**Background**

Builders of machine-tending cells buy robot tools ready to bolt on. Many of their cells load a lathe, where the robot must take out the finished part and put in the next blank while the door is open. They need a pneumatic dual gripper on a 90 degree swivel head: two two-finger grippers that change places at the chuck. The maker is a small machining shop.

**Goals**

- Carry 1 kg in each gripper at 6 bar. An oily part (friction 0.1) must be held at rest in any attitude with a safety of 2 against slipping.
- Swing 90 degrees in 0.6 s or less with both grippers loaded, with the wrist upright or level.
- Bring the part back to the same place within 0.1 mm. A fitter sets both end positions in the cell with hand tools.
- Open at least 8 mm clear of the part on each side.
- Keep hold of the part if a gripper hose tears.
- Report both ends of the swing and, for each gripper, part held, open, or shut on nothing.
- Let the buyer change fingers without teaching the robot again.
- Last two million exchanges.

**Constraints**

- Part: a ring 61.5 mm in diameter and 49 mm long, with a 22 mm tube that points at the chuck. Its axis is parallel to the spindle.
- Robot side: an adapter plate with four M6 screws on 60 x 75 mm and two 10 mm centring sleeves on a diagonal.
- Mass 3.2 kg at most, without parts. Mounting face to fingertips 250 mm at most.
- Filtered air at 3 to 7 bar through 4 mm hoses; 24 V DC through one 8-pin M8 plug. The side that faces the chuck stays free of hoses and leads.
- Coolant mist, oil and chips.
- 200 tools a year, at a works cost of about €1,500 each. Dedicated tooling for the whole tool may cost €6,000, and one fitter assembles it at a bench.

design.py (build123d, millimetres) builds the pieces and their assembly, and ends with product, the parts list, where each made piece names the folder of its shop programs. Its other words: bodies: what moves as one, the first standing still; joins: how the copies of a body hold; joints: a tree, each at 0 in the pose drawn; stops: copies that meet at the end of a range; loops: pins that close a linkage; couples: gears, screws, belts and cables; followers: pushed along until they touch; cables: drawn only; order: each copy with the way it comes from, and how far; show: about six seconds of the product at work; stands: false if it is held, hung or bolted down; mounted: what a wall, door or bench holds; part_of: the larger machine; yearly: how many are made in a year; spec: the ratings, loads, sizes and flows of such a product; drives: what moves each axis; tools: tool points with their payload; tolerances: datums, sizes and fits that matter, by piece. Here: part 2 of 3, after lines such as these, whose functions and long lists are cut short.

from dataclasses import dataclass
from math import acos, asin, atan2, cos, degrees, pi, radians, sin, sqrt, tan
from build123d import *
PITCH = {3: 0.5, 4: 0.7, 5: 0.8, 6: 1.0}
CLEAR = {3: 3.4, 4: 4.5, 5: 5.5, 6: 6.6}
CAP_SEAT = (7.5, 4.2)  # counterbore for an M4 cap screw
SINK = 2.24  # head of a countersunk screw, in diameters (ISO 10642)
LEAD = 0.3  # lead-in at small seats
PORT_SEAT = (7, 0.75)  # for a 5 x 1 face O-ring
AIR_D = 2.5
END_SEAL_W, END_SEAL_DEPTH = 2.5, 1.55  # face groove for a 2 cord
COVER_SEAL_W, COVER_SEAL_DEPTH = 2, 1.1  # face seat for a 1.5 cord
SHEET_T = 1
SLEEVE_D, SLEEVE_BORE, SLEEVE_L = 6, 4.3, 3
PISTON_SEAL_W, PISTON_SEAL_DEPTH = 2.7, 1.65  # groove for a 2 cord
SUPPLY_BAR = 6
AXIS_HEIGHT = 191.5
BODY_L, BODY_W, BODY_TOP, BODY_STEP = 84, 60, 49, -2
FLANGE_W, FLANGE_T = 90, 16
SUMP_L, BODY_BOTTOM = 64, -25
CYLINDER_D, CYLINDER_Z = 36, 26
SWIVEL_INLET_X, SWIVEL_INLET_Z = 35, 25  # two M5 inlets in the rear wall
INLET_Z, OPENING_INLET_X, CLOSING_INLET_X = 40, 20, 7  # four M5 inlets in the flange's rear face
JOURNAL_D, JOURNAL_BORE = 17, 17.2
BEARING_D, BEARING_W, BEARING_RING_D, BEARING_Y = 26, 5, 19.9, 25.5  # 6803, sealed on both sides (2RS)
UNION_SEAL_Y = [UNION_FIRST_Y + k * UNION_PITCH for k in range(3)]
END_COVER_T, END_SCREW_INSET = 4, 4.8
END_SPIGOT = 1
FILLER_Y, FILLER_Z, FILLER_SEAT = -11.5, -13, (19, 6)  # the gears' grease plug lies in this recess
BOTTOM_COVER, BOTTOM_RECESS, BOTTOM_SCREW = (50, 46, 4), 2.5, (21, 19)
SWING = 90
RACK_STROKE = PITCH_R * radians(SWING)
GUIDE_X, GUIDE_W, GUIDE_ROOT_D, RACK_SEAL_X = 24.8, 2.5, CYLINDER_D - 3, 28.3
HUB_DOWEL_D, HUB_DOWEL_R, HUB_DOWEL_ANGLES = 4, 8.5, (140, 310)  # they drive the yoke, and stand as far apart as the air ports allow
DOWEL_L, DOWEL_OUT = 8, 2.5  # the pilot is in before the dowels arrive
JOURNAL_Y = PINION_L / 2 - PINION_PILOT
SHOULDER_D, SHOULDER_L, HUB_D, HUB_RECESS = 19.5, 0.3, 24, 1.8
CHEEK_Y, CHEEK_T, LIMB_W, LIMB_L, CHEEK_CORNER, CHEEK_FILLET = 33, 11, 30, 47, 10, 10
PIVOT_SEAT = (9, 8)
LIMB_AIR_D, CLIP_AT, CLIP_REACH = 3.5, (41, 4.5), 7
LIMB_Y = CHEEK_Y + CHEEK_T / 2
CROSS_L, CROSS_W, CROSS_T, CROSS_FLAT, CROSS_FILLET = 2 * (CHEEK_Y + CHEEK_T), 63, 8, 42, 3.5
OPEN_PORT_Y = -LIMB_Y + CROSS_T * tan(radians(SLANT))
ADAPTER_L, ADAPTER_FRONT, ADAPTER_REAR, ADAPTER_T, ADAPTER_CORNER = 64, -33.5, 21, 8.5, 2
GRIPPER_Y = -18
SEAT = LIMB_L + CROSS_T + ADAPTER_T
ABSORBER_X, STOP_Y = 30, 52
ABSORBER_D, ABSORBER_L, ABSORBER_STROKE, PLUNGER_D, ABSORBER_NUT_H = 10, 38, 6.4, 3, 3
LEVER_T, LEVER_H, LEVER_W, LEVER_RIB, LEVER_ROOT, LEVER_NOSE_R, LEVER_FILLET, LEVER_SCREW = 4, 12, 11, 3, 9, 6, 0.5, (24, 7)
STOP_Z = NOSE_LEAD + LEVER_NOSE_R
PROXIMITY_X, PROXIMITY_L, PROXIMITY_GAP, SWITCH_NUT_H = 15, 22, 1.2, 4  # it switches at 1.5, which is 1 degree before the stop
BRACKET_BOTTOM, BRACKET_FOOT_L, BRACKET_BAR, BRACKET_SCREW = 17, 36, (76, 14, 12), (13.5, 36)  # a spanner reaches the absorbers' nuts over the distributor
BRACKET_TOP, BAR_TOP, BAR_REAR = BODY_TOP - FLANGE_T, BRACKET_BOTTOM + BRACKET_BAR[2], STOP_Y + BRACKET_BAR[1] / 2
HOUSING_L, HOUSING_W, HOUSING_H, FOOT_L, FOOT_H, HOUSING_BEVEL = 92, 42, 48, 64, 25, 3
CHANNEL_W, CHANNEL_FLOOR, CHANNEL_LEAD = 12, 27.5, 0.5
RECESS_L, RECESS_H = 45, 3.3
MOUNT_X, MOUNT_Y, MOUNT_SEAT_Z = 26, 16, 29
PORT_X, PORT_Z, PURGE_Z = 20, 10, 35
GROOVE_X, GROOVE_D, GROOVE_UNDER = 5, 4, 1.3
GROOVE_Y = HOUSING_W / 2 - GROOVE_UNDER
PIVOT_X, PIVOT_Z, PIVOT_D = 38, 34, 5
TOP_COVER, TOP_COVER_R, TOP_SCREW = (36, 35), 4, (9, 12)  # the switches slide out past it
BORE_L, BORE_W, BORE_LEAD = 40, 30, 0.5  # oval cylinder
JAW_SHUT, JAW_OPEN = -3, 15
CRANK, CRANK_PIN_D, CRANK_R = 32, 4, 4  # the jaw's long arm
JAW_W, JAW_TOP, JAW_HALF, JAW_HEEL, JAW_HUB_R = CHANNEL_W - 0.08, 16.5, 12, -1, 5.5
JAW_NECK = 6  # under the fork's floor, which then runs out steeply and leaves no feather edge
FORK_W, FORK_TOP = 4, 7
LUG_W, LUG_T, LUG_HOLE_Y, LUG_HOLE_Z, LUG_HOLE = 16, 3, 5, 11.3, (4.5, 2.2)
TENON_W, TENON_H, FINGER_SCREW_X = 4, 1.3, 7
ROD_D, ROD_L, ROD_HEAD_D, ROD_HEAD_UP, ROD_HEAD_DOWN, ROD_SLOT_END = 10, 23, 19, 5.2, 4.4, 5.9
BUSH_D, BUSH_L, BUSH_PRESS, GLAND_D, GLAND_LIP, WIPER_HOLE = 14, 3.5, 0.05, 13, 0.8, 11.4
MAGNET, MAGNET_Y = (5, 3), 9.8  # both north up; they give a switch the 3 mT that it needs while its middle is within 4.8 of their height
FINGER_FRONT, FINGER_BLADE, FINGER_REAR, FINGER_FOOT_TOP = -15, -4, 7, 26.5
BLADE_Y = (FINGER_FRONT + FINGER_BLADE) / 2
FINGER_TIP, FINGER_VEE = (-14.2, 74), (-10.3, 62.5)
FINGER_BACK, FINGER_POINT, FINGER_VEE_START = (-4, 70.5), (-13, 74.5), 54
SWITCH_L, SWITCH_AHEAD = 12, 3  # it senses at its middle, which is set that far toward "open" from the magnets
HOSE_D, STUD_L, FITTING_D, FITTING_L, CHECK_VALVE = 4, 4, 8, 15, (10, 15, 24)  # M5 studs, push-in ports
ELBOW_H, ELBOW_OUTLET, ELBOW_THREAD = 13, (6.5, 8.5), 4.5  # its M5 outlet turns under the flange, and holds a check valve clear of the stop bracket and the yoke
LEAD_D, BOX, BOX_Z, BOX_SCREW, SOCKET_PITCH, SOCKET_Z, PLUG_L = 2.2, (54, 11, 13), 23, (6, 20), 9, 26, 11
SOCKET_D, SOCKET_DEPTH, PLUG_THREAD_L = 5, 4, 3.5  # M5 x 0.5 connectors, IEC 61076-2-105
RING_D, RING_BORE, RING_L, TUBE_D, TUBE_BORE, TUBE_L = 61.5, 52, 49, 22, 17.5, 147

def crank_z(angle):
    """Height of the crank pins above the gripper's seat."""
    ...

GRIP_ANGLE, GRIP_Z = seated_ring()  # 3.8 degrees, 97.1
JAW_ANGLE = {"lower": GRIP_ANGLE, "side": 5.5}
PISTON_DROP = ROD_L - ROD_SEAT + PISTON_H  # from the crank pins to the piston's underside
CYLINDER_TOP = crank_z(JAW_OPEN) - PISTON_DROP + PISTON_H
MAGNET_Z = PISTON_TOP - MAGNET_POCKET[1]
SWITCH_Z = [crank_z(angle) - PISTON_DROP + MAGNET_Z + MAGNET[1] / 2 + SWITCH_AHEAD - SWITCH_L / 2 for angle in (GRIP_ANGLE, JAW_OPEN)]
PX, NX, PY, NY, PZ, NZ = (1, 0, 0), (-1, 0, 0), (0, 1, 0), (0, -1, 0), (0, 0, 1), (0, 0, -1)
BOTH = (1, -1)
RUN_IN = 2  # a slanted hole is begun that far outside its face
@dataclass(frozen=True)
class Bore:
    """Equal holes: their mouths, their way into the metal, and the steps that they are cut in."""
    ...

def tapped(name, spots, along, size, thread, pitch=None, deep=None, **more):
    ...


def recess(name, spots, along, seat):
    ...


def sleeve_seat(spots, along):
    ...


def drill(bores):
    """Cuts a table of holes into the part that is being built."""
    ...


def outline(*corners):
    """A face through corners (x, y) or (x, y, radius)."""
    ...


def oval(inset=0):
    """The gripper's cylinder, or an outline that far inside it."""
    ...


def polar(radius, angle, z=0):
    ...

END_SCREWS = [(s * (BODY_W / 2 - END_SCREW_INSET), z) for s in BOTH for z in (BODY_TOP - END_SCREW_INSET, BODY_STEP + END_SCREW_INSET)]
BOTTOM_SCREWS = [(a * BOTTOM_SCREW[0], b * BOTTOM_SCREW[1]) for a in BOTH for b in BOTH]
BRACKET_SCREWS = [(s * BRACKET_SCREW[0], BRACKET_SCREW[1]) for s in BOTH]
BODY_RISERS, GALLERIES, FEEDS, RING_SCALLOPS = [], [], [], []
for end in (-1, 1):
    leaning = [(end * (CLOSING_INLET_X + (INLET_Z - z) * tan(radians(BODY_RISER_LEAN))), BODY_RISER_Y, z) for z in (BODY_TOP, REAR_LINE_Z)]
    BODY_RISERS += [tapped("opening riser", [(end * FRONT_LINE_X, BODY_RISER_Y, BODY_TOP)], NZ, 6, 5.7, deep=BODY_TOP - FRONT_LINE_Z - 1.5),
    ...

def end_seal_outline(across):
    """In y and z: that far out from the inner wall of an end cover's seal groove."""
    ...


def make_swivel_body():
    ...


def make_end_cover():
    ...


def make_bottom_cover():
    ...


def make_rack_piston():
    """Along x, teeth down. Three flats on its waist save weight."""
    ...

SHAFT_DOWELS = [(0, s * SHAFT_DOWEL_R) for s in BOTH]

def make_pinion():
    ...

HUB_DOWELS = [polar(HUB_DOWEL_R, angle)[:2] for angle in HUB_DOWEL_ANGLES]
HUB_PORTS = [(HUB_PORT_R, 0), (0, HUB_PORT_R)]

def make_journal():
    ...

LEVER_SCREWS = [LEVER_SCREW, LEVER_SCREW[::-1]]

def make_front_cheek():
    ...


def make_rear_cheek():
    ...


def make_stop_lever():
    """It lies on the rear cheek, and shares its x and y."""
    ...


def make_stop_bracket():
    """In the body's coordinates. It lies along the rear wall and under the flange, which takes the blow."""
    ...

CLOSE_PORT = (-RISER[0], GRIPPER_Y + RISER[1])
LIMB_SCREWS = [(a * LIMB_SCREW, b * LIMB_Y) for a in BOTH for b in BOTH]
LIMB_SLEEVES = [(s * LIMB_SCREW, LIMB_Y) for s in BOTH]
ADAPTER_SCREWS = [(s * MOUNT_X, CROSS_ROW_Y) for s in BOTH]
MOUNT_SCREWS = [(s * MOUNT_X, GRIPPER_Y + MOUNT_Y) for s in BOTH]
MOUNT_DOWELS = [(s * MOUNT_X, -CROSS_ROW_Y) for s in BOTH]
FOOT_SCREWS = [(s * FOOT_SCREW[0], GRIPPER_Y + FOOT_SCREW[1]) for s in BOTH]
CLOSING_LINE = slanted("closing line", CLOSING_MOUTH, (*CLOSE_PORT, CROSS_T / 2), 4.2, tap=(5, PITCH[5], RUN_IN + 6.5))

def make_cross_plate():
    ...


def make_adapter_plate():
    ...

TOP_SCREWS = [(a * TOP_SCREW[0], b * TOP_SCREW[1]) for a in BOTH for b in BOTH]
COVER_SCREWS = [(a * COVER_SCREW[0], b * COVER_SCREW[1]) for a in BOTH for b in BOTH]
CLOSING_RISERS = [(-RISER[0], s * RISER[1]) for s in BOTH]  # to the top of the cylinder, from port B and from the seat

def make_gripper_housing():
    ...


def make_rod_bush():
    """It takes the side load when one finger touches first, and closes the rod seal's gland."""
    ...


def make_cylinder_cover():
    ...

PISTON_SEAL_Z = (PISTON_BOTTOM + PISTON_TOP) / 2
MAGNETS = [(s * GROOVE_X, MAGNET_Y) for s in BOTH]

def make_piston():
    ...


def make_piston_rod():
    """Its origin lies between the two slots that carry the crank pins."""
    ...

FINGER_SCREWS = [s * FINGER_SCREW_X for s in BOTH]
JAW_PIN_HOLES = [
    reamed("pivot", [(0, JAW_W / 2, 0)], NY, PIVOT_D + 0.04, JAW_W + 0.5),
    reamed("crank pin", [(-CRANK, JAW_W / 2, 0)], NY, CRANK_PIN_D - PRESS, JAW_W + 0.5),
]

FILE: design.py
JAW_HOLES = [
    tapped("finger screws", [(x, 0, JAW_TOP) for x in FINGER_SCREWS], NZ, 4, JAW_TOP - FORK_TOP + 1.5),
    sleeve_seat([(-FINGER_SCREW_X, 0, JAW_TOP)], NZ),
    recess("seats for a switch cam", [(JAW_HALF, s * LUG_HOLE_Y, LUG_HOLE_Z) for s in BOTH], NX, LUG_HOLE),
]


def jaw_outline():
    nose = -CRANK - CRANK_R
    return outline((JAW_HALF, JAW_HEEL), (JAW_HALF, JAW_TOP), (-JAW_HALF, JAW_TOP), (-JAW_HALF, JAW_NECK, 3.5), (nose, CRANK_R, CRANK_R - 1),
                   (nose, -CRANK_R, CRANK_R - 1), (JAW_HUB_R / 2, -JAW_HUB_R, JAW_HUB_R), (JAW_HALF - LUG_T, JAW_HEEL, 3.5))


def make_jaw():
    with BuildPart() as part:
        with BuildSketch(Plane.XZ):
            add(jaw_outline())
        extrude(amount=LUG_W / 2, both=True)
        with Locations([(JAW_HALF - LUG_T, s * (JAW_W + LUG_W) / 2, 0) for s in BOTH]):  # leaves the wide lug at its end
            Box(2 * CRANK, LUG_W, 4 * JAW_TOP, align=(Align.MAX, Align.CENTER, Align.CENTER), mode=Mode.SUBTRACT)
        with Locations((0, 0, FORK_TOP)):
            Box(4 * CRANK, FORK_W, 2 * JAW_TOP, align=(Align.CENTER, Align.CENTER, Align.MAX), mode=Mode.SUBTRACT)
        with Locations((0, 0, JAW_TOP)):
            Box(TENON_W, LUG_W, 2 * (TENON_H + 0.2), mode=Mode.SUBTRACT)
        drill(JAW_PIN_HOLES + JAW_HOLES)
    return part.part


TENON_PLAY = 0.1
FINGER_HOLES = [
    Bore("finger screws", [(x, 0, JAW_TOP) for x in FINGER_SCREWS], PZ, CLEAR[4], FINGER_FOOT_TOP - JAW_TOP + 0.5),
    recess("finger screws", [(x, 0, FINGER_FOOT_TOP) for x in FINGER_SCREWS], NZ, CAP_SEAT),
    sleeve_seat([(-FINGER_SCREW_X, 0, JAW_TOP)], PZ),
]


def finger_outline():
    return outline((JAW_HALF, JAW_TOP), (JAW_HALF, FINGER_FOOT_TOP), FINGER_BACK, FINGER_POINT, FINGER_TIP, (*FINGER_VEE, 4.5), (-JAW_HALF, FINGER_VEE_START), (-JAW_HALF, JAW_TOP))


def make_left_finger():
    with BuildPart() as part:
        with BuildSketch(Plane.XZ.offset(-FINGER_REAR)):
            add(finger_outline())
            with Locations((0, JAW_TOP)):
                Rectangle(TENON_W - TENON_PLAY, 2 * TENON_H)
        extrude(amount=FINGER_REAR - FINGER_FRONT)
        with Locations((0, FINGER_BLADE, FINGER_FOOT_TOP)):  # the blade stands on the front half of the foot
            Box(4 * JAW_HALF, HOUSING_W, FINGER_TIP[1], align=(Align.CENTER, Align.MIN, Align.MIN), mode=Mode.SUBTRACT)
        drill(FINGER_HOLES)
    return part.part


def make_right_finger():
    with BuildPart() as part:
        add(make_left_finger())
        mirror(about=Plane.XZ, mode=Mode.REPLACE)
    return part.part


def make_centre_cover():
    with BuildPart() as part:
        with BuildSketch():
            RectangleRounded(*TOP_COVER, TOP_COVER_R)
            with Locations(TOP_SCREWS):
                Circle(CLEAR[4] / 2, mode=Mode.SUBTRACT)
        extrude(amount=SHEET_T)
    return part.part


SLEEVE_PLAY = 0.02


def make_centring_sleeve():
    with BuildPart() as part:
        Cylinder((SLEEVE_D - SLEEVE_PLAY) / 2, SLEEVE_L)
        chamfer(part.edges().filter_by(GeomType.CIRCLE), LEAD)
        Hole(SLEEVE_BORE / 2)
    return part.part


# ================================================================ bought parts
UP = (Align.CENTER, Align.CENTER, Align.MIN)
DOWN = (Align.CENTER, Align.CENTER, Align.MAX)
CAP_HEAD = {3: (5.5, 3, 2.5), 4: (7, 4, 3), 5: (8.5, 5, 4)}  # across, high, key
LOW_HEAD = (7, 1.5, 2)  # M4, extra low


def shank(size, length):
    Cylinder(size / 2, length, align=DOWN)
    chamfer(edges().filter_by(GeomType.CIRCLE).sort_by(Axis.Z)[0], 0.12 * size)


def socket(key, top, depth):
    with Locations((0, 0, top - depth)):
        add(Solid.extrude(Face(Wire.make_polygon([polar(key / sqrt(3), 60 * k) for k in range(6)])), (0, 0, depth)), mode=Mode.SUBTRACT)


def make_cap_screw(size, length, head=None):
    across, high, key = head or CAP_HEAD[size]
    with BuildPart() as part:
        Cylinder(across / 2, high, align=UP)
        chamfer(part.edges().sort_by(Axis.Z)[-1], 0.1 * high)
        shank(size, length)
        socket(key, high, 0.55 * size)
    return part.part


def make_countersunk_screw(size, length):
    with BuildPart() as part:
        shank(size, length)
        Cone(size / 2, SINK * size / 2, (SINK - 1) * size / 2, align=DOWN)
        socket({3: 2, 4: 2.5, 5: 3}[size], 0, 0.44 * size)
    return part.part


def make_button_screw(size, length):
    across, high = 1.9 * size, 0.55 * size
    with BuildPart() as part:
        with BuildSketch(Plane.XZ):
            with BuildLine():
                Polyline((0.2 * across, high), (0, high), (0, 0), (across / 2, 0), (across / 2, 0.15 * high))
                RadiusArc((0.2 * across, high), (across / 2, 0.15 * high), size)
            make_face()
        revolve(axis=Axis.Z)
        shank(size, length)
        socket(2, high, 0.6 * high)
    return part.part


def make_set_screw(size, length):
    with BuildPart() as part:
        shank(size, length)
        socket(size / 2, 0, 0.39 * length)
    return part.part


def make_dowel(d, length):
    with BuildPart() as part:
        Cylinder(d / 2, length, align=UP)
        chamfer(part.edges().filter_by(GeomType.CIRCLE), 0.1 * d)
    return part.part


def make_pivot_pin():
    """DIN 7979, with an M3 extraction thread in its front end."""
    with BuildPart() as part:
        add(make_dowel(PIVOT_D, 40))
        Cylinder(1.25, 6, align=UP, mode=Mode.SUBTRACT)
    return part.part


def make_lock_nut(size, high):
    with BuildPart() as part:
        with BuildSketch():
            RegularPolygon(13 / 2, 6, major_radius=False)
            Circle(size / 2, mode=Mode.SUBTRACT)
        extrude(amount=high)
    return part.part


def make_o_ring(bore, cord):
    with BuildPart() as part:
        Torus((bore + cord) / 2, cord / 2)
    return part.part


def make_oval_seal(line, cord):
    """An O-ring as it lies along that oval."""
    path = line.wire()
    with BuildPart() as part:
        with BuildSketch(Plane(path @ 0, z_dir=path % 0)):
            Circle(cord / 2)
        sweep(path=path)
    return part.part


def make_rod_seal():
    """A U-ring that stands on the rod bush, with a wiper lip toward the jaws."""
    rod, wall, heel, top = ROD_D / 2, GLAND_D / 2, CHANNEL_FLOOR - GLAND_LIP - CYLINDER_TOP - BUSH_L - 0.1, CHANNEL_FLOOR - CYLINDER_TOP - BUSH_L - 0.1
    with BuildPart() as part:
        with BuildSketch(Plane.XZ):
            Polygon((rod - 0.2, 0), (rod + 0.4, 0), ((rod + wall) / 2, 0.8), (wall - 0.4, 0), (wall + 0.15, 0), (wall, heel),
                    (rod + 0.6, heel), (rod + 0.3, top), (rod - 0.15, top), (rod, heel - 0.4), align=None)
        revolve(axis=Axis.Z)
    return part.part


def make_ring(bore, outside, width):
    with BuildPart() as part:
        Cylinder(outside / 2, width, align=UP)
        Hole(bore / 2)
    return part.part


def make_guide_ring():
    """Split, so that it springs open over the piston's head."""
    with BuildPart() as part:
        add(make_ring(GUIDE_ROOT_D, CYLINDER_D - 0.04, GUIDE_W - 0.1))
        Box(CYLINDER_D, 1, 3 * GUIDE_W, align=(Align.MIN, Align.CENTER, Align.CENTER), mode=Mode.SUBTRACT)
    return part.part


def make_magnet():
    with BuildPart() as part:
        Cylinder(MAGNET[0] / 2, MAGNET[1], align=UP)
    return part.part


def make_absorber():
    """Its hardened nose, on z = 0, is the fixed stop. The slot in its tail sets the end position."""
    with BuildPart() as part:
        Cylinder(ABSORBER_D / 2, ABSORBER_L, align=UP)
        Cylinder(PLUNGER_D / 2 + 0.03, 3 * ABSORBER_STROKE + 0.1, align=UP, mode=Mode.SUBTRACT)
        with Locations((0, 0, ABSORBER_L)):
            Box(1.2, ABSORBER_D, 3, mode=Mode.SUBTRACT)
    return part.part


def make_plunger():
    with BuildPart() as part:
        Cylinder(PLUNGER_D / 2, 3 * ABSORBER_STROKE, align=UP)
    return part.part


def stud(length):
    """The M5 stud and hexagon of an air fitting, and the passage through them up to that length."""
    shank(5, STUD_L)
    add(Solid.extrude(Face(Wire.make_polygon([polar(FITTING_D / 2, 60 * k) for k in range(6)])), (0, 0, 3)))
    with Locations((0, 0, -STUD_L)):
        Cylinder(AIR_D / 2, STUD_L + length, align=UP, mode=Mode.SUBTRACT)


def make_fitting():
    with BuildPart() as part:
        with Locations((0, 0, FITTING_L)):
            Cylinder(FITTING_D / 2, FITTING_L - 3, align=DOWN)
            Hole(HOSE_D / 2, 10)
        stud(FITTING_L)
    return part.part


def make_elbow():
    """Its threaded outlet looks along x."""
    reach, height = ELBOW_OUTLET
    with BuildPart() as part:
        with Locations((0, 0, ELBOW_H)):
            Cylinder(FITTING_D / 2 + 0.5, ELBOW_H - 3, align=DOWN)
        with Locations(Plane.YZ), Locations((0, height)):
            Cylinder(FITTING_D / 2, reach, align=UP)
        drill([tapped("outlet", [(reach, 0, height)], NX, 5, ELBOW_THREAD, deep=reach)])
        stud(height)
    return part.part


def make_check_valve():
    """Its body swivels on the stud. Supply and pilot port lie side by side along y, next to a sunk hand vent that takes a pin; its poppet isn't drawn"""
    width, height, length = CHECK_VALVE
    with BuildPart() as part:
        with BuildSketch(Plane.XY.offset(3)):
            RectangleRounded(width, height, 3)
        extrude(amount=length - 3)
        with Locations([(0, s * height / 4, length) for s in BOTH]):
            Hole(HOSE_D / 2, 10)
        with Locations((0, height / 8, length - 10)):
            Box(AIR_D, height / 4, 2 * AIR_D, mode=Mode.SUBTRACT)
        drill([recess("hand vent", [(3, 0, length)], NZ, (2, 1))])
        stud(length - 10)
    return part.part


def make_proximity_switch():
    with BuildPart() as part:
        Cylinder(4, PROXIMITY_L, align=UP)
        chamfer(part.edges().filter_by(GeomType.CIRCLE), 0.5)
    return part.part


def make_magnetic_switch():
    """For a 4 mm round groove, with a clamp screw and a side outlet for its lead."""
    with BuildPart() as part:
        Cylinder(GROOVE_D / 2, SWITCH_L, align=UP)
        Box(2.6, 2.5, SWITCH_L, align=(Align.CENTER, Align.MIN, Align.MIN))
    return part.part


SOCKETS = [(k - 2.5) * SOCKET_PITCH for k in range(6)]


def make_distributor():
    """Six keyed 3-pole M5 sockets in its rear face, and an 8-pin M8 plug (IEC 61076-2-104) at its end. It lies against y = 0."""
    with BuildPart() as part:
        with BuildSketch(Plane.XZ), Locations((0, BOX_Z)):
            RectangleRounded(BOX[0], BOX[2], 2)
        extrude(amount=-BOX[1])
        with Locations(Plane.YZ.offset(BOX[0] / 2)), Locations((BOX[1] / 2, BOX_Z)):
            Cylinder(4, 9, align=UP)
            with Locations((0, 0, 9)):
                Cylinder(2.9, 6.5, align=DOWN, mode=Mode.SUBTRACT)
                with PolarLocations(1.8, 7):
                    Cylinder(0.3, 6.5, align=DOWN)
                Cylinder(0.3, 6.5, align=DOWN)
        drill([Bore("screws", [(s * BOX_SCREW[0], BOX[1], BOX_SCREW[1]) for s in BOTH], NY, CLEAR[3], BOX[1], seat=(6, 4)),
               recess("sockets", [(x, BOX[1], SOCKET_Z) for x in SOCKETS], NY, (SOCKET_D, SOCKET_DEPTH))])
    return part.part


def make_plug():
    with BuildPart() as part:
        Cylinder(3.25, PLUG_L - 4, align=UP)
        Cylinder(2, PLUG_L, align=UP)
        Cylinder(SOCKET_D / 2, PLUG_THREAD_L, align=DOWN)
    return part.part


def make_clip():
    """Its screw is at the origin; two leads pass under its bridge."""
    with BuildPart() as part:
        with BuildSketch(Plane.YZ):
            with Locations((-3.5, 0)):
                Rectangle(CLIP_REACH, 1.2, align=Align.MIN)
            with Locations((CLIP_REACH, 0)):
                Rectangle(2 * LEAD_D + 3.2, LEAD_D + 1.6, align=(Align.CENTER, Align.MIN))
                Rectangle(2 * LEAD_D + 0.8, LEAD_D + 0.4, align=(Align.CENTER, Align.MIN), mode=Mode.SUBTRACT)
            fillet(vertices().group_by(Axis.Y)[-1], 1.2)
        extrude(amount=3.5, both=True)
        Hole(CLEAR[3] / 2)
    return part.part


def make_workpiece():
    """A ring and a long tube along z, the ring's middle on z = 0."""
    with BuildPart() as part:
        Cylinder(RING_D / 2, RING_L)
        Hole(RING_BORE / 2)
        chamfer(part.edges().filter_by(GeomType.CIRCLE), 1.2)
        with Locations((0, 0, -RING_L / 2)):
            Cylinder(TUBE_D / 2, TUBE_L, align=UP)
            chamfer(part.edges().sort_by(Axis.Z)[-1], 0.6)
            with Locations((0, 0, 1.5)):
                Box(RING_BORE / 2 + 1, 6, 8, align=(Align.MAX, Align.CENTER, Align.MIN))  # the spoke that joins them
            Cylinder(TUBE_BORE / 2, TUBE_L, align=UP, mode=Mode.SUBTRACT)
        with Locations((0, 0, TUBE_L - RING_L / 2)):
            Cylinder(TUBE_BORE / 2 + 0.6, 10, align=DOWN, mode=Mode.SUBTRACT)
    return part.part


# ================================================================ places
def at(point, way=PZ):
    """At that point, with z pointing that way."""
    return Location(Plane(point, z_dir=way))


def plugging(bore, sunk=0.1):
    """Where the plug of a cross drilling stands; on a slant, it goes in until it is under the face all round."""
    along = Vector(bore.along)
    square = max(abs(v) for v in along)
    slant = 0 if square > 0.999 else RUN_IN + bore.tap[0] / 2 * tan(acos(square))
    return at(Vector(bore.spots[0]) + along * (sunk + slant), -along)


HEAD = Pos(0, 0, AXIS_HEIGHT)
ENDS = [HEAD * Location(Plane((s * BODY_L / 2, 0, 0), x_dir=(0, s, 0), z_dir=(s, 0, 0))) for s in (-1, 1)]  # left, right
SIDES = [HEAD * Location(Plane((0, 0, 0), x_dir=x, z_dir=z)) for x, z in ((NX, NY), (NZ, PY))]  # front, rear
CHEEKS = [side * Pos(0, 0, CHEEK_Y) for side in SIDES]
DIAGONALS = [side * Rot(0, 0, SWING / 2) for side in SIDES]
RACK = HEAD * Pos(RACK_STROKE / 2, 0, CYLINDER_Z)
STOPS = [HEAD * Pos(s * ABSORBER_X, STOP_Y, STOP_Z) for s in (-1, 1)]
PROXIMITIES = [HEAD * Pos(s * PROXIMITY_X, STOP_Y, PROXIMITY_GAP) for s in (-1, 1)]
LEVER = CHEEKS[1] * Pos(0, 0, CHEEK_T)
SWIVEL_INLETS = [HEAD * Location(Plane((s * SWIVEL_INLET_X, BODY_W / 2, SWIVEL_INLET_Z), x_dir=(s, 0, 0), z_dir=PY)) for s in (-1, 1)]
SWIVEL_VALVES = [HEAD * Location(Plane((s * (SWIVEL_INLET_X + ELBOW_OUTLET[0]), BODY_W / 2 + ELBOW_OUTLET[1], SWIVEL_INLET_Z), x_dir=PZ, z_dir=(s, 0, 0))) for s in (-1, 1)]
OPENING_INLETS, CLOSING_INLETS = ([HEAD * Location(Plane((s * x, FLANGE_W / 2, INLET_Z), x_dir=PX, z_dir=PY)) for s in (-1, 1)] for x in (OPENING_INLET_X, CLOSING_INLET_X))
BOTTOM = HEAD * Pos(0, 0, BODY_BOTTOM + BOTTOM_RECESS - SHEET_T)
CLIPS = [LEVER * Pos(*CLIP_AT), LEVER * Pos(*CLIP_AT[::-1]) * Rot(0, 0, -90)]
PLUGS = [HEAD * at((x, BAR_REAR + BOX[1], SOCKET_Z), PY) for x in SOCKETS]
ARMS = [HEAD * Rot(0, 180, 0), HEAD * Rot(0, -90, 0)]  # lower, side
CROSSES = [arm * Pos(0, 0, LIMB_L) for arm in ARMS]
ADAPTERS = [arm * Pos(0, 0, LIMB_L + CROSS_T) for arm in ARMS]
GRIPPERS = [arm * Pos(0, GRIPPER_Y, SEAT) for arm in ARMS]
RODS = [gripper * Pos(0, 0, crank_z(angle)) for gripper, angle in zip(GRIPPERS, JAW_ANGLE.values())]
PISTONS = [rod * Pos(0, 0, -PISTON_DROP) for rod in RODS]
JAWS = [gripper * Rot(0, 0, turn) * Pos(PIVOT_X, 0, PIVOT_Z) * Rot(0, angle, 0) for gripper, angle in zip(GRIPPERS, JAW_ANGLE.values()) for turn in (0, 180)]
SWITCHES = [gripper * Pos(s * GROOVE_X, GROOVE_Y, z) for gripper in GRIPPERS for s, z in zip(BOTH, SWITCH_Z)]
# The cell is taught to grip the ring within 3 of GRIP_Z, from where it slides into both vees. On the finger tips, 6.7 further out,
# it would lock and tip; it is drawn seated
WORKPIECE = Location(Plane((GRIPPERS[0] * Pos(0, 0, GRIP_Z)).position, x_dir=PX, z_dir=NY))
PORT_RING_Z = PORT_SEAT[1] / 2
PORT_RINGS = [
    *[cheek * Pos(x, y, HUB_RECESS - PORT_RING_Z) for cheek in CHEEKS for x, y in HUB_PORTS],
    *[cross * Pos(0, s * LIMB_Y, -PORT_RING_Z) for cross in CROSSES for s in (-1, 1)],
    *[adapter * Pos(0, OPEN_PORT_Y, z) for adapter in ADAPTERS for z in (PORT_RING_Z, ADAPTER_T - PORT_RING_Z)],
    *[rod * Pos(0, 0, -ROD_L - PORT_RING_Z) for rod in RODS],
]

if __name__ == "__main__":
    end_cover, journal = make_end_cover(), make_journal()
    cross_plate, adapter_plate, housing, jaw = make_cross_plate(), make_adapter_plate(), make_gripper_housing(), make_jaw()
    cylinder_cover, bush, piston, rod = make_cylinder_cover(), make_rod_bush(), make_piston(), make_piston_rod()
    left_finger, right_finger, centre_cover, sleeve = make_left_finger(), make_right_finger(), make_centre_cover(), make_centring_sleeve()
    outer_ring, inner_ring = make_ring(BEARING_RING_D + 0.1, BEARING_D, BEARING_W), make_ring(JOURNAL_D, BEARING_RING_D, BEARING_W)
    guide_ring, rack_seal, rotary_seal = make_guide_ring(), make_o_ring(CYLINDER_D - 4, 2), make_o_ring(JOURNAL_D, 1.5)
    port_ring, small_ring, rod_seal = make_o_ring(5, 1), make_o_ring(3, 1), make_rod_seal()
    piston_seal, cover_seal, end_seal = make_oval_seal(oval(PISTON_SEAL_DEPTH / 2), 2), make_oval_seal(oval(-COVER_SEAL_W / 2), 1.5), make_oval_seal(end_seal_outline(END_SEAL_W / 2), 2)
    fitting, elbow, check_valve = make_fitting(), make_elbow(), make_check_valve()
    absorber, plunger, magnet = make_absorber(), make_plunger(), make_magnet()
    absorber_nut, switch_nut = make_lock_nut(ABSORBER_D, ABSORBER_NUT_H), make_lock_nut(8, SWITCH_NUT_H)
    proximity, switch, plug, clip = make_proximity_switch(), make_magnetic_switch(), make_plug(), make_clip()
    small_dowel, hub_dowel = make_dowel(3, DOWEL_L), make_dowel(HUB_DOWEL_D, DOWEL_L)
    mount_dowel, crank_pin, pivot_pin = make_dowel(4, 20), make_dowel(CRANK_PIN_D, 10), make_pivot_pin()
    m3x12, m4x12, m4x14, m4x25, m4x45, m5x35, low_head = (make_cap_screw(*size) for size in ((3, 12), (4, 12), (4, 14), (4, 25), (4, 45), (5, 35), (4, 8, LOW_HEAD)))
    sunk_m3, sunk_m4, sunk_m5, button = make_countersunk_screw(3, 8), make_countersunk_screw(4, 12), make_countersunk_screw(5, 12), make_button_screw(3, 6)
    plug_m4, plug_m5, plug_m5x4, plug_m6 = make_set_screw(4, 4), make_set_screw(5, 5), make_set_screw(5, 4), make_set_screw(6, 4)

    assembly = Compound(children=[
        HEAD * make_swivel_body(),  # Swivel body-1
        *[HEAD * plugging(bore) * plug_m6 for bore in BODY_RISERS],  # Riser plug
        *[HEAD * plugging(bore) * plug_m6 for bore in GALLERIES],  # Gallery plug
        *[HEAD * plugging(bore) * plug_m4 for bore in FEEDS],  # Feed plug
        *[end * end_cover for end in ENDS],  # End cover
        *[HEAD * Location(Plane.YZ.offset(s * (BODY_L - END_SEAL_DEPTH) / 2)) * end_seal for s in (-1, 1)],  # End cover seal
        *[end * Pos(x, y, END_COVER_T - 0.02) * sunk_m4 for end in ENDS for x, y in END_SCREWS],  # End cover screw
        BOTTOM * make_bottom_cover(),  # Bottom cover-1
        *[BOTTOM * at((x, y, 0), NZ) * button for x, y in BOTTOM_SCREWS],  # Bottom cover screw
        RACK * make_rack_piston(),  # Rack piston-1
        *[RACK * at((s * (GUIDE_X - GUIDE_W / 2 + 0.05), 0, 0), (s, 0, 0)) * guide_ring for s in BOTH],  # Guide ring
        *[RACK * at((s * RACK_SEAL_X, 0, 0), PX) * rack_seal for s in BOTH],  # Rack piston seal
        *[side * Pos(0, 0, y) * rotary_seal for side in SIDES for y in UNION_SEAL_Y],  # Rotary seal
        *[side * Pos(0, 0, BEARING_Y) * outer_ring for side in SIDES],  # Bearing outer ring
        *[side * Pos(0, 0, BEARING_Y) * inner_ring for side in SIDES],  # Bearing inner ring
        DIAGONALS[0] * make_pinion(),  # Pinion-1
        *[side * Pos(0, 0, JOURNAL_Y) * journal for side in SIDES],  # Journal
        *[diagonal * Pos(x, y, JOURNAL_Y - DOWEL_OUT) * small_dowel for diagonal in DIAGONALS for x, y in SHAFT_DOWELS],  # Shaft dowel
        *[cheek * Pos(x, y, HUB_RECESS - DOWEL_OUT) * hub_dowel for cheek in CHEEKS for x, y in HUB_DOWELS],  # Hub dowel
        HEAD * make_stop_bracket(),  # Stop bracket-1
        HEAD * Pos(0, BRACKET_SCREW[1], BRACKET_TOP - 10) * mount_dowel,  # Bracket dowel-1
        *[HEAD * Pos(x, y, BODY_TOP - CAP_SEAT[1]) * m4x25 for x, y in BRACKET_SCREWS],  # Bracket screw
        *[stop * absorber for stop in STOPS],  # Shock absorber
        *[stop * Pos(0, 0, -out) * plunger for stop, out in zip(STOPS, (0, ABSORBER_STROKE))],  # Absorber plunger
        *[stop * Pos(0, 0, BAR_TOP - STOP_Z) * absorber_nut for stop in STOPS],  # Absorber nut
        LEVER * make_stop_lever(),  # Stop lever-1
        *[LEVER * Pos(x, y, LEVER_T) * m4x14 for x, y in LEVER_SCREWS],  # Lever screw
        CHEEKS[0] * make_front_cheek(),  # Front cheek-1
        CHEEKS[1] * make_rear_cheek(),  # Rear cheek-1
        *[cheek * Pos(0, 0, CHEEK_T - PIVOT_SEAT[1]) * m5x35 for cheek in CHEEKS],  # Shaft screw
        *[cross * cross_plate for cross in CROSSES],  # Cross plate
        *[cross * Pos(x, y, CROSS_T - CAP_SEAT[1]) * m4x14 for cross in CROSSES for x, y in LIMB_SCREWS],  # Cross plate screw
        *[cross * Pos(0, -LIMB_Y, CROSS_T - 0.1) * plug_m4 for cross in CROSSES],  # Opening line plug
        *[cross * plugging(CLOSING_LINE) * plug_m5x4 for cross in CROSSES],  # Closing line plug
        *[adapter * adapter_plate for adapter in ADAPTERS],  # Adapter plate
        *[adapter * Pos(x, y, ADAPTER_T - CAP_SEAT[1]) * m4x12 for adapter in ADAPTERS for x, y in ADAPTER_SCREWS],  # Adapter screw
        *[adapter * at((x, y, CAP_SEAT[1]), NZ) * m4x12 for adapter in ADAPTERS for x, y in FOOT_SCREWS],  # Foot screw
        *[adapter * Pos(x, y, ADAPTER_T + MOUNT_SEAT_Z) * m4x45 for adapter in ADAPTERS for x, y in MOUNT_SCREWS],  # Gripper screw
        *[adapter * Pos(x, y, -6) * mount_dowel for adapter in ADAPTERS for x, y in MOUNT_DOWELS],  # Gripper dowel
        *[place * port_ring for place in PORT_RINGS],  # Port ring

        *[adapter * Pos(*CLOSE_PORT, z) * small_ring for adapter in ADAPTERS for z in (PORT_RING_Z, ADAPTER_T - PORT_RING_Z)],  # Small port ring
        *[gripper * Pos(x, y, RECESS_H - PORT_RING_Z) * small_ring for gripper in GRIPPERS for x, y in CLOSING_RISERS],  # Small port ring
        *[gripper * housing for gripper in GRIPPERS],  # Gripper housing
        *[gripper * cylinder_cover for gripper in GRIPPERS],  # Cylinder cover
        *[gripper * Pos(0, 0, RECESS_H + COVER_SEAL_DEPTH / 2) * cover_seal for gripper in GRIPPERS],  # Cylinder cover seal
        *[gripper * at((x, y, 0.09), NZ) * sunk_m3 for gripper in GRIPPERS for x, y in COVER_SCREWS],  # Cylinder cover screw
        *[gripper * Pos(0, 0, CYLINDER_TOP) * bush for gripper in GRIPPERS],  # Rod bush
        *[gripper * Pos(0, 0, CYLINDER_TOP + BUSH_L + 0.05) * rod_seal for gripper in GRIPPERS],  # Rod seal
        *[place * rod for place in RODS],  # Piston rod
        *[place * piston for place in PISTONS],  # Piston
        *[place * Pos(0, 0, PISTON_SEAL_Z) * piston_seal for place in PISTONS],  # Piston seal
        *[place * at((0, 0, 0.1), NZ) * sunk_m5 for place in PISTONS],  # Piston screw
        *[place * Pos(x, y, MAGNET_Z) * magnet for place in PISTONS for x, y in MAGNETS],  # Magnet
        *[place * jaw for place in JAWS],  # Jaw
        *[place * at((-CRANK, -5, 0), PY) * crank_pin for place in JAWS],  # Crank pin
        *[gripper * at((s * PIVOT_X, 0.2 - HOUSING_W / 2, PIVOT_Z), PY) * pivot_pin for gripper in GRIPPERS for s in BOTH],  # Pivot pin
        *[gripper * Pos(0, 0, HOUSING_H) * centre_cover for gripper in GRIPPERS],  # Centre cover
        *[gripper * Pos(x, y, HOUSING_H + SHEET_T) * low_head for gripper in GRIPPERS for x, y in TOP_SCREWS],  # Centre cover screw
        *[gripper * at((0, 0.1 - HOUSING_W / 2, PURGE_Z), NY) * plug_m5 for gripper in GRIPPERS],  # Grease plug
        HEAD * at((FILLER_SEAT[1] + 0.1 - SUMP_L / 2, FILLER_Y, FILLER_Z), NX) * plug_m5,  # Grease plug-3
        *[gripper * at((s * PORT_X, 1 - HOUSING_W / 2, PORT_Z), NY) * plug_m5x4 for gripper in GRIPPERS for s in BOTH],  # Port plug
        *[place * left_finger for place in JAWS[::2]],  # Left finger
        *[place * right_finger for place in JAWS[1::2]],  # Right finger
        *[place * Pos(x, 0, FINGER_FOOT_TOP - CAP_SEAT[1]) * m4x14 for place in JAWS for x in FINGER_SCREWS],  # Finger screw
        *[place * Pos(-FINGER_SCREW_X, 0, JAW_TOP) * sleeve for place in JAWS],  # Centring sleeve
        *[cross * Pos(x, y, 0) * sleeve for cross in CROSSES for x, y in LIMB_SLEEVES],  # Centring sleeve
        *[LEVER * Pos(x, y, 0) * sleeve for x, y in LEVER_SCREWS],  # Centring sleeve
        *[place * elbow for place in SWIVEL_INLETS],  # Elbow fitting
        *[place * fitting for place in OPENING_INLETS],  # Straight fitting
        *[place * check_valve for place in CLOSING_INLETS + SWIVEL_VALVES],  # Check valve
        *[place * proximity for place in PROXIMITIES],  # Proximity switch
        *[place * Pos(0, 0, BRACKET_BOTTOM - SWITCH_NUT_H - PROXIMITY_GAP) * switch_nut for place in PROXIMITIES],  # Switch nut
        *[place * switch for place in SWITCHES],  # Magnetic switch
        *[place * clip for place in CLIPS],  # Lead clip
        *[place * Pos(0, 0, 1.2) * button for place in CLIPS],  # Clip screw
        HEAD * Pos(0, BAR_REAR, 0) * make_distributor(),  # Distributor-1
        *[HEAD * at((s * BOX_SCREW[0], BAR_REAR + BOX[1] - 4, BOX_SCREW[1]), PY) * m3x12 for s in BOTH],  # Distributor screw
        *[place * plug for place in PLUGS],  # Sensor plug
        WORKPIECE * make_workpiece(),  # Workpiece-1
    ])


# ================================================================ product
def copies(name, *numbers):
    return [f"{name}-{n}" for n in numbers]


def share(name, k, count):
    """The k-th lot of that many copies, from 0."""
    return copies(name, *range(k * count + 1, (k + 1) * count + 1))


def point(place, *offset):
    return [round(v, 3) for v in (place * Pos(*offset or (0, 0, 0))).position]


def way(place, direction=PZ):
    return [round(v, 4) for v in (place * Pos(*direction)).position - place.position]


def put(names, come_from=None, travel=30, **more):
    return {"put": [names] if isinstance(names, str) else names, **({"from": list(come_from), "travel": travel} if come_from else {}), **more}


def made(folder, material, finish):
    return {"folder": folder, "material": material, "finish": finish}


def bought(name, finish=None, **more):
    return {"bought": name, **({"finish": finish} if finish else {}), **more}


def thread(d, pitch, start, end, male=True, place=Pos()):
    return {"male": male, "d": d, "pitch": pitch, "from": point(place, 0, 0, start), "to": point(place, 0, 0, end)}


AL6061, AL7075, CASE_STEEL, ALLOY_STEEL = "aluminium 6061-T6", "aluminium 7075-T6", "case-hardening steel 16MnCr5", "alloy steel 42CrMo4"
OLIVE, DARK_OLIVE, BLACK, BRIGHT = "#626249 anodised aluminium", "#52523b anodised aluminium", "#2a2a2c anodised aluminium", "aluminium"
DARK, RUBBER, STAINLESS = "blackened steel", "black rubber", "stainless steel"
# A stop takes 3.6 J at most: 1.3 from 0.065 kg m2 that arrives at twice the mean speed (0.19 m/s at the plunger), and 2.3 from
# air at 7 bar and the worst weight over the last 12 degrees (360 N). The nose's path stays within 6 degrees of the plunger's axis,
# and its point of contact within 0.2 of it. Each end is set from above, by the absorber's slot, while the yoke stands on it.
ABSORBER = "shock absorber M10x1, body 38 long, 6.4 mm stroke, 6 J, low-speed orifice, with return spring and hardened stop nose"
STUD = [thread(5, PITCH[5], 0, -STUD_L)]

PIECES = {
    "Swivel body": made("swivel_body", AL6061, OLIVE),
    "End cover": made("end_cover", AL6061, BRIGHT),
    "Bottom cover": made("bottom_cover", "stainless steel 304", STAINLESS),
    "Rack piston": made("rack_piston", CASE_STEEL, "steel"),
    "Pinion": made("pinion", CASE_STEEL, "steel"),
    "Stop lever": made("stop_lever", CASE_STEEL, "steel"),
    "Stop bracket": made("stop_bracket", AL6061, OLIVE),
    "Journal": made("journal", ALLOY_STEEL, "steel"),
    "Front cheek": made("front_cheek", AL6061, BLACK),
    "Rear cheek": made("rear_cheek", AL6061, BLACK),
    "Cross plate": made("cross_plate", AL6061, BLACK),
    "Adapter plate": made("adapter_plate", AL6061, BLACK),
    "Gripper housing": made("gripper_housing", AL7075, DARK_OLIVE),
    "Cylinder cover": made("cylinder_cover", AL6061, BLACK),
    "Rod bush": made("rod_bush", "phosphor bronze", "bronze"),
    "Piston": made("piston", AL7075, BRIGHT),
    "Piston rod": made("piston_rod", CASE_STEEL, "steel"),
    "Jaw": made("jaw", CASE_STEEL, "steel"),
    "Centre cover": made("centre_cover", "stainless steel 304", STAINLESS),
    "Left finger": made("left_finger", AL7075, BRIGHT),
    "Right finger": made("right_finger", AL7075, BRIGHT),
    "Centring sleeve": made("centring_sleeve", "stainless steel 303", STAINLESS),
    "End cover screw": bought("ISO10642 M4x12", STAINLESS),
    "Bottom cover screw": bought("ISO7380 M3x6", STAINLESS),
    # Shaft, lever, bracket, piston and finger screws go in with medium threadlocker.
    "Shaft screw": bought("ISO4762 M5x35", DARK),
    "Lever screw": bought("ISO4762 M4x14", DARK),
    "Bracket screw": bought("ISO4762 M4x25", DARK),
    "Cross plate screw": bought("ISO4762 M4x14", STAINLESS),
    "Adapter screw": bought("ISO4762 M4x12", DARK),
    "Foot screw": bought("ISO4762 M4x12", DARK),
    "Gripper screw": bought("ISO4762 M4x45", DARK),
    "Finger screw": bought("ISO4762 M4x14", DARK),
    "Cylinder cover screw": bought("ISO10642 M3x8", DARK),
    "Piston screw": bought("ISO10642 M5x12", DARK),
    "Centre cover screw": bought("extra-low-head socket screw M4x8", STAINLESS, material="stainless steel 304", threads=[thread(4, PITCH[4], 0, -8)]),
    "Clip screw": bought("ISO7380 M3x6", DARK),
    "Distributor screw": bought("ISO4762 M3x12", DARK),
    "Opening line plug": bought("ISO4026 M4x4", DARK),
    "Closing line plug": bought("ISO4026 M5x4", DARK),
    "Riser plug": bought("ISO4026 M6x4", DARK),
    "Gallery plug": bought("ISO4026 M6x4", DARK),
    "Feed plug": bought("ISO4026 M4x4", DARK),
    "Port plug": bought("ISO4026 M5x4", DARK),
    "Grease plug": bought("ISO4026 M5x5", STAINLESS),
    "Absorber nut": bought("lock nut M10x1, 13 across flats, sold with its absorber", DARK, material="steel", threads=[thread(ABSORBER_D, 1, 0, ABSORBER_NUT_H, male=False)]),
    "Switch nut": bought("ISO4035 M8x1", STAINLESS),
    "Shaft dowel": bought("hardened dowel pin ISO 8734 3x8", "steel", material="bearing steel 100Cr6"),
    "Hub dowel": bought("hardened dowel pin ISO 8734 4x8", "steel", material="bearing steel 100Cr6"),
    "Bracket dowel": bought("ISO2338 4x20"),
    "Gripper dowel": bought("ISO2338 4x20"),
    "Crank pin": bought("hardened dowel pin ISO 8734 4x10", "steel", material="bearing steel 100Cr6"),
    "Pivot pin": bought("hardened dowel pin DIN 7979 5x40", STAINLESS, material="bearing steel 100Cr6"),
    "Bearing outer ring": bought("BEARING 6803"),
    "Bearing inner ring": bought("BEARING 6803"),
    "Guide ring": bought("split PTFE guide ring 36x33x2.4", "brown plastic", material="PTFE", flexible=True),
    "Rack piston seal": bought("ORING 32x2", RUBBER, material="rubber NBR"),
    "Rotary seal": bought("ORING 17x1.5", RUBBER, material="rubber NBR"),
    "Rod seal": bought("pneumatic rod seal with wiper lip 10x13, NBR", RUBBER, material="rubber NBR"),
    "Port ring": bought("ORING 5x1", RUBBER, material="rubber NBR"),
    "Small port ring": bought("ORING 3x1", RUBBER, material="rubber NBR"),
    "Piston seal": bought("O-ring 32 x 2 NBR, laid oval", RUBBER, material="rubber NBR"),
    "Cylinder cover seal": bought("O-ring 36 x 1.5 NBR, laid oval", RUBBER, material="rubber NBR"),
    "End cover seal": bought("O-ring 41 x 2 NBR, laid oval", RUBBER, material="rubber NBR"),
    "Straight fitting": bought("push-in fitting M5 for 4 mm hose, 10 bar", "chrome", material="brass C360", grams=3, threads=STUD),
    "Elbow fitting": bought("rigid threaded elbow M5, male to female, outlet 6.5 mm from the stud's axis, 10 bar", "chrome", material="brass C360", grams=8,
                            threads=[*STUD, thread(5, PITCH[5], 0, -ELBOW_THREAD, male=False, place=at((ELBOW_OUTLET[0], 0, ELBOW_OUTLET[1]), PX))]),
    "Check valve": bought("pilot-operated check valve M5 with hand vent, push-in supply and pilot ports for 4 mm hose, 10 bar", "black plastic", material="PBT-GF30", grams=13, threads=STUD),
    "Magnet": bought("MAGNET 5x3"),
    "Shock absorber": bought(ABSORBER, DARK, material="steel", grams=16, threads=[thread(ABSORBER_D, 1, 0, ABSORBER_L)]),
    "Absorber plunger": bought(ABSORBER, "steel", material="steel"),
    "Proximity switch": bought("inductive sensor M8x1x22, range 1.5 mm, 24 V 10 mA, PNP, 3-wire lead", STAINLESS, material="stainless steel 304", grams=8, threads=[thread(8, 1, 0, PROXIMITY_L)]),
    "Magnetic switch": bought("magnetic sensor for a 4 mm round groove, 24 V 10 mA, PNP, with clamp screw and 3-wire lead", "black plastic", material="PA6", grams=0.4),
    "Lead clip": bought("nylon cable clip for two leads, M3", "black plastic", material="PA6", grams=0.3),
    "Distributor": bought("passive sensor distributor 24 V 1.5 A, 6 keyed M5 sockets, M8 8-pin connector", "black plastic", material="PA6", grams=22,
                          threads=[thread(SOCKET_D, 0.5, 0, -SOCKET_DEPTH, male=False, place=at((x, BOX[1], SOCKET_Z), PY)) for x in SOCKETS]),
    "Sensor plug": bought("keyed M5 sensor plug with coupling screw, moulded on its lead, 3-pole, 24 V 1 A", "black plastic", material="PA6", grams=1.5,
                          threads=[thread(SOCKET_D, 0.5, 0, -PLUG_THREAD_L)]),
    # The cell's own work, neither made nor bought with the tool
    "Workpiece": bought("customer's workpiece, ring with tube", STAINLESS, material="steel", prop=True),
}

BODIES = {
    "frame": ["Swivel body-1"],
    "rack": ["Rack piston-1", *copies("Guide ring", 1, 2), *copies("Rack piston seal", 1, 2)],
    "left plunger": ["Absorber plunger-1"],
    "right plunger": ["Absorber plunger-2"],
    "yoke": ["Pinion-1", "Front cheek-1", "Rear cheek-1", "Stop lever-1", *share("Port ring", 0, 12), *copies("Centring sleeve", *range(5, 11))],
    "workpiece": ["Workpiece-1"],
}
for count, names in {
    2: ["Lever screw", "Journal", "Bearing inner ring", "Shaft screw", "Cross plate", "Opening line plug", "Closing line plug", "Adapter plate",
        "Gripper housing", "Cylinder cover", "Cylinder cover seal", "Rod bush", "Rod seal", "Centre cover", "Grease plug", "Lead clip", "Clip screw"],
    4: ["Shaft dowel", "Hub dowel", "Adapter screw", "Foot screw", "Gripper screw", "Gripper dowel", "Pivot pin", "Port plug", "Magnetic switch"],
    8: ["Small port ring", "Cross plate screw", "Cylinder cover screw", "Centre cover screw"],
}.items():
    BODIES["yoke"] += [copy for name in names for copy in share(name, 0, count)]

PRESSURE = SUPPLY_BAR / 10  # N/mm2
RACK_FORCE = PRESSURE * pi * CYLINDER_D**2 / 4  # 611 N, or 7.6 N m at the pinion
OPENING_FORCE = PRESSURE * (pi * BORE_W**2 / 4 + (BORE_L - BORE_W) * BORE_W)  # 604 N
CLOSING_FORCE = OPENING_FORCE - PRESSURE * pi * ROD_D**2 / 4  # 557 N
JAW_TORQUE = CLOSING_FORCE / 2 * CRANK  # 8.9 N m a jaw, or 143 N in the finger's vee
# Eight seals rub in the swivel: about 1.3 N m. The 6.3 that are left are twice the worst moment of weight (3.1, with the wrist
# level and both grippers loaded), and hold a loaded level gripper (2.2) on its stop up to 2.8 g. Smooth vees hold a part along its
# axis with 230 N x friction: 23 N if it is oily. For a safety of 2 the robot keeps under 1.2 g that way with the full payload.
EFFICIENCY, PAYLOAD_KG = 0.8, 1

JOINTS = [
    {"name": "swivel", "type": "hinge", "on": "frame", "moves": "yoke", "at": point(HEAD), "axis": NY, "range": [0, SWING]},
    {"name": "rack", "type": "slide", "on": "frame", "moves": "rack", "at": point(RACK), "axis": NX, "range": [0, RACK_STROKE]},
    {"name": "left absorber", "type": "slide", "on": "frame", "moves": "left plunger", "at": point(STOPS[0]), "axis": NZ, "range": [0, ABSORBER_STROKE]},
    {"name": "right absorber", "type": "slide", "on": "frame", "moves": "right plunger", "at": point(STOPS[1]), "axis": PZ, "range": [0, ABSORBER_STROKE]},
    {"name": "workpiece", "type": "slide", "on": "yoke", "moves": "workpiece", "at": point(WORKPIECE), "axis": NY, "range": [0, RING_L], "loose": True},
]
END_STOPS = [{"joint": "swivel", "at": angle, "between": ["Stop lever-1", f"Shock absorber-{n}"]} for n, angle in ((1, 0), (2, SWING))]
DRIVES = [{"joint": "rack", "by": ["Swivel body-1", "Rack piston-1"], "rated": round(EFFICIENCY * RACK_FORCE), "peak": round(RACK_FORCE), "speed": 40}]
LOOPS, TOOLS, TRAVEL = [], [], {}
JOINS = [
    *[[f"Bearing outer ring-{n}", "Swivel body-1", "press"] for n in (1, 2)],
    *[[f"Bearing inner ring-{n}", f"Journal-{n}", "glue"] for n in (1, 2)],  # a slip fit with bearing retainer
    *[[dowel, f"Journal-{k + 1}", "press"] for k in (0, 1) for dowel in share("Shaft dowel", k, 2) + share("Hub dowel", k, 2)],
    ["Bracket dowel-1", "Stop bracket-1", "press"],
    # An anaerobic sealant seals and locks the threads of all plugs, and of the elbows, which must point outward.
    *[[part, "Swivel body-1", "glue"] for part in ["Grease plug-3", *copies("Elbow fitting", 1, 2), *share("Riser plug", 0, 4), *share("Gallery plug", 0, 4), *share("Feed plug", 0, 4)]],
]
GRIPPER_STEPS = []

for k, (name, angle) in enumerate(JAW_ANGLE.items()):
    n, gripper = k + 1, GRIPPERS[k]
    out, back, across, counter = way(gripper), way(gripper, NZ), way(gripper, PX), way(gripper, NX)
    slide, (shut, opened) = f"{name} piston", (crank_z(limit) - crank_z(angle) for limit in (JAW_SHUT, JAW_OPEN))
    TRAVEL[name] = (shut, opened)
    BODIES[slide] = [f"Piston-{n}", f"Piston rod-{n}", f"Piston seal-{n}", f"Piston screw-{n}", f"Port ring-{12 + n}", *share("Magnet", k, 2)]
    JOINTS.append({"name": slide, "type": "slide", "on": "yoke", "moves": slide, "at": point(RODS[k]), "axis": out, "range": [shut, opened]})
    END_STOPS += [{"joint": slide, "at": shut, "between": [f"Piston-{n}", f"Cylinder cover-{n}"]}, {"joint": slide, "at": opened, "between": [f"Piston-{n}", f"Gripper housing-{n}"]}]
    DRIVES.append({"joint": slide, "by": [f"Gripper housing-{n}", f"Piston-{n}"], "rated": round(EFFICIENCY * CLOSING_FORCE), "peak": round(CLOSING_FORCE), "speed": 200})
    TOOLS.append({"on": f"Gripper housing-{n}", "at": point(gripper, 0, BLADE_Y, GRIP_Z), "payload_kg": PAYLOAD_KG})
    JOINS += [[part, f"Gripper housing-{n}", "press"] for part in [f"Rod bush-{n}", *share("Pivot pin", k, 2)]]
    JOINS += [[part, f"Gripper housing-{n}", "clamp"] for part in share("Magnetic switch", k, 2)]  # by its own screw, which isn't drawn
    JOINS += [[part, f"Adapter plate-{n}", "press"] for part in share("Gripper dowel", k, 2)]
    JOINS += [[part, f"Piston-{n}", "glue"] for part in share("Magnet", k, 2)]
    JOINS += [[f"{line} line plug-{n}", f"Cross plate-{n}", "glue"] for line in ("Opening", "Closing")]
    JOINS += [[part, f"Gripper housing-{n}", "glue"] for part in [f"Grease plug-{n}", *share("Port plug", k, 2)]]
    jaw_steps, finger_steps = [], []
    for j, hand, from_end in ((2 * k, "left", across), (2 * k + 1, "right", counter)):
        body, finger = f"{name} {hand} jaw", f"{hand.capitalize()} finger-{n}"
        BODIES[body] = [f"Jaw-{j + 1}", f"Crank pin-{j + 1}", f"Centring sleeve-{j + 1}", finger, *share("Finger screw", j, 2)]
        JOINTS.append({"name": body, "type": "hinge", "on": "yoke", "moves": body, "at": point(JAWS[j]), "axis": way(JAWS[j], PY), "range": [JAW_SHUT - angle, JAW_OPEN - angle]})
        LOOPS.append({"between": [slide, body], "type": "slot", "at": point(JAWS[j], -CRANK, 0, 0), "axis": PY, "along": across})
        JOINS.append([f"Crank pin-{j + 1}", f"Jaw-{j + 1}", "press"])
        jaw_steps += [{"group": body, "steps": [put(f"Jaw-{j + 1}"), put(f"Crank pin-{j + 1}", NY, 15)]}, put(f"@{body}", from_end, 50)]
        finger_steps += [put(f"Centring sleeve-{j + 1}", way(JAWS[j]), 10), put(finger, way(JAWS[j]), 10), put(share("Finger screw", j, 2), way(JAWS[j]), 70)]
    GRIPPER_STEPS += [
        {"group": f"{name} gripper", "steps": [
            put(f"Gripper housing-{n}"),
            put(f"Rod seal-{n}", back),
            put(f"Rod bush-{n}", back),
            put(f"Piston rod-{n}", out, 45),
            *jaw_steps,
            put(share("Pivot pin", k, 2), NY, 45),
            {"group": slide, "steps": [put(f"Piston-{n}"), put(share("Magnet", k, 2), out, 10), put(f"Port ring-{12 + n}", out, 10), put(f"Piston seal-{n}", out, 10)]},
            put(f"@{slide}", back),
            put(f"Piston screw-{n}", back),
            {"group": f"{name} cover", "steps": [put(f"Cylinder cover-{n}"), put([f"Cylinder cover seal-{n}", *share("Small port ring", 2 + k, 2)], out, 5)]},
            put(f"@{name} cover", back, 10),
            put(share("Cylinder cover screw", k, 4), back, 15),
            put(f"Centre cover-{n}", out, 10),
            put(share("Centre cover screw", k, 4), out, 15),
            put([f"Grease plug-{n}", *share("Port plug", k, 2)], NY, 10),
            *finger_steps,
            {"group": f"{name} adapter", "steps": [
                put(f"Adapter plate-{n}"),
                put(share("Gripper dowel", k, 2), out, 20),
                put([f"Port ring-{10 + 2 * k}", f"Small port ring-{2 + 2 * k}"], out, 5),
                put([f"Port ring-{9 + 2 * k}", f"Small port ring-{1 + 2 * k}"], back, 5),
            ]},
            put(f"@{name} adapter", back, 15),
            put(share("Foot screw", k, 2), back, 20),
        ]},
        {"group": f"{name} cross plate", "steps": [
            put(f"Cross plate-{n}"), put(f"Opening line plug-{n}", out, 10), put(f"Closing line plug-{n}", way(CROSSES[k] * plugging(CLOSING_LINE)), 10),
        ]},
        put([*copies("Port ring", 5 + 2 * k, 6 + 2 * k), *copies("Centring sleeve", 5 + 2 * k, 6 + 2 * k)], out, 10),
        put(f"@{name} cross plate", out, 15),
        put(share("Cross plate screw", k, 4), out, 20),
        put(f"@{name} gripper", out, 15),
        put(share("Gripper screw", k, 2) + share("Adapter screw", k, 2), out, 70),
        put(share("Magnetic switch", k, 2), out, 55),
    ]

ORDER = [
    put("Swivel body-1"),
    *[put(f"{name} plug-{k + 1}", way(plugging(bore)), 10) for name, bores in (("Riser", BODY_RISERS), ("Gallery", GALLERIES), ("Feed", FEEDS)) for k, bore in enumerate(bores)],
    put("Grease plug-3", NX, 15),
    # The rack goes in without its left seal, and is pushed on until that groove stands out of the body; there it gets the seal,
    # and is pushed back. So neither seal passes the pinion's window.
    {"group": "rack", "steps": [put("Rack piston-1"), put(copies("Guide ring", 1, 2), in_place="opened"), put("Rack piston seal-1", PX, 10)]},
    put("@rack", PX, 70),
    put("Rack piston seal-2", NX, 30),
]
for k, sideways in enumerate((NY, PY)):
    ORDER += [put(share("Rotary seal", k, 3), sideways), put([f"Bearing outer ring-{k + 1}", f"Bearing inner ring-{k + 1}"], sideways, 10)]
ORDER.append(put("Pinion-1", NZ, 45))  # held from below until the first journal is in its hub
for k, name, sideways in ((1, "rear", PY), (0, "front", NY)):
    ORDER += [
        {"group": f"{name} journal", "steps": [
            put(f"Journal-{k + 1}"), put(share("Shaft dowel", k, 2), way(SIDES[k], NZ), 15), put(share("Hub dowel", k, 2) + share("Port ring", k, 2), sideways, 10),
        ]},
        put(f"@{name} journal", sideways, 35),
        put(f"{name.capitalize()} cheek-1", sideways, 15),
        put(f"Shaft screw-{k + 1}", sideways, 45),  # the front one is drawn tight once both cross plates are on
    ]
for k, endwise in enumerate((NX, PX)):
    ORDER += [put(f"End cover seal-{k + 1}", endwise, 10), put(f"End cover-{k + 1}", endwise, 10), put(share("End cover screw", k, 4), endwise, 15)]
ORDER += [
    put("Bottom cover-1", NZ, 10),
    put(share("Bottom cover screw", 0, 4), NZ, 10),
    put(copies("Centring sleeve", 9, 10), PY, 10),
    put("Stop lever-1", PY, 10),
    put(copies("Lever screw", 1, 2), PY, 20),
    put(copies("Elbow fitting", 1, 2), PY, 20),
    {"group": "stops", "steps": [
        put("Stop bracket-1"),
        *[put([f"Shock absorber-{n}", f"Absorber plunger-{n}"], PZ) for n in (1, 2)],
        put(copies("Absorber nut", 1, 2), PZ),
        put(copies("Proximity switch", 1, 2), PZ),
        put(copies("Switch nut", 1, 2), NZ, 20),
    ]},
    put("@stops", PY, 35),
    put("Bracket dowel-1", PZ),
    put(copies("Bracket screw", 1, 2), PZ),
    put(copies("Check valve", 1, 2) + copies("Straight fitting", 1, 2), PY, 20),
    *GRIPPER_STEPS,
    put("Check valve-3", NX, 15),
    put("Check valve-4", PX, 15),
    put(copies("Lead clip", 1, 2), PY, 10),
    put(copies("Clip screw", 1, 2), PY, 10),
    put("Distributor-1", PY, 10),
    put(copies("Distributor screw", 1, 2), PY, 20),
    put(share("Sensor plug", 0, 6), PY, 10),
    put("Workpiece-1", NY, RING_L),
]


def lead(*points):
    return {"d": LEAD_D, "finish": RUBBER, "through": [[body, point(place, *where), way(place, heading)] for body, place, where, heading in points]}


PLUG_TAIL = BAR_REAR + BOX[1] + PLUG_L


def gripper_lead(k, j, socket_number):
    """From a magnetic switch round the cross plate, through its clip, past the stop lever to the swivel axis, where it twists, and up to its socket."""
    arm, on_cheek, apart = ARMS[k], CROSS_L / 2 + LEAD_D / 2 + 0.2, BOTH[j] * (LEAD_D / 2 + 0.15)
    x = BOTH[k] * (CLIP_AT[1] + CLIP_REACH) + apart
    return lead(
        ("yoke", SWITCHES[2 * k + j], (0, 2.5, 2), PY),
        ("yoke", arm, (x, CHEEK_Y, SEAT + SWITCH_Z[j]), PY),
        ("yoke", arm, (x, on_cheek + 1, LIMB_L + 8), NZ),
        ("yoke", arm, (x, on_cheek, CLIP_AT[0]), NZ),
        ("yoke", arm, (x + BOTH[k] * 3, on_cheek + 6, LEVER_SCREW[0]), (0, 0.6, -0.8)),
        ("yoke", arm, (BOTH[k] * 4 + apart, BAR_REAR + 10, 9), (0, 0.8, -0.6)),
        ("frame", HEAD, (SOCKETS[socket_number] * 0.8, PLUG_TAIL + 12, SOCKET_Z - 12), PZ),
        ("frame", PLUGS[socket_number], (0, 0, PLUG_L), NZ),
    )


def proximity_lead(k, socket_number):
    over = BOX_Z + BOX[2] / 2 + 4.5
    return lead(
        ("frame", PROXIMITIES[k], (0, 0, PROXIMITY_L), PZ),
        ("frame", PROXIMITIES[k], (0, BAR_REAR + 4 - STOP_Y, over - PROXIMITY_GAP), PY),
        ("frame", HEAD, (SOCKETS[socket_number], PLUG_TAIL, SOCKET_Z + 20), PY),
        ("frame", HEAD, (SOCKETS[socket_number], PLUG_TAIL + 10, SOCKET_Z + 10), NZ),
        ("frame", PLUGS[socket_number], (0, 0, PLUG_L), NZ),
    )


def air(inlet, to):
    return {"of": "air", "bar": SUPPLY_BAR, "in": point(inlet, 0, 0, -STUD_L - 1.5), "out": to, "bore": 1.5}


FLOWS = [air(inlet, point(HEAD, end * (BODY_L / 2 - END_SPIGOT - 0.3), 0, CYLINDER_Z)) for end, inlet in zip((-1, 1), SWIVEL_INLETS)]
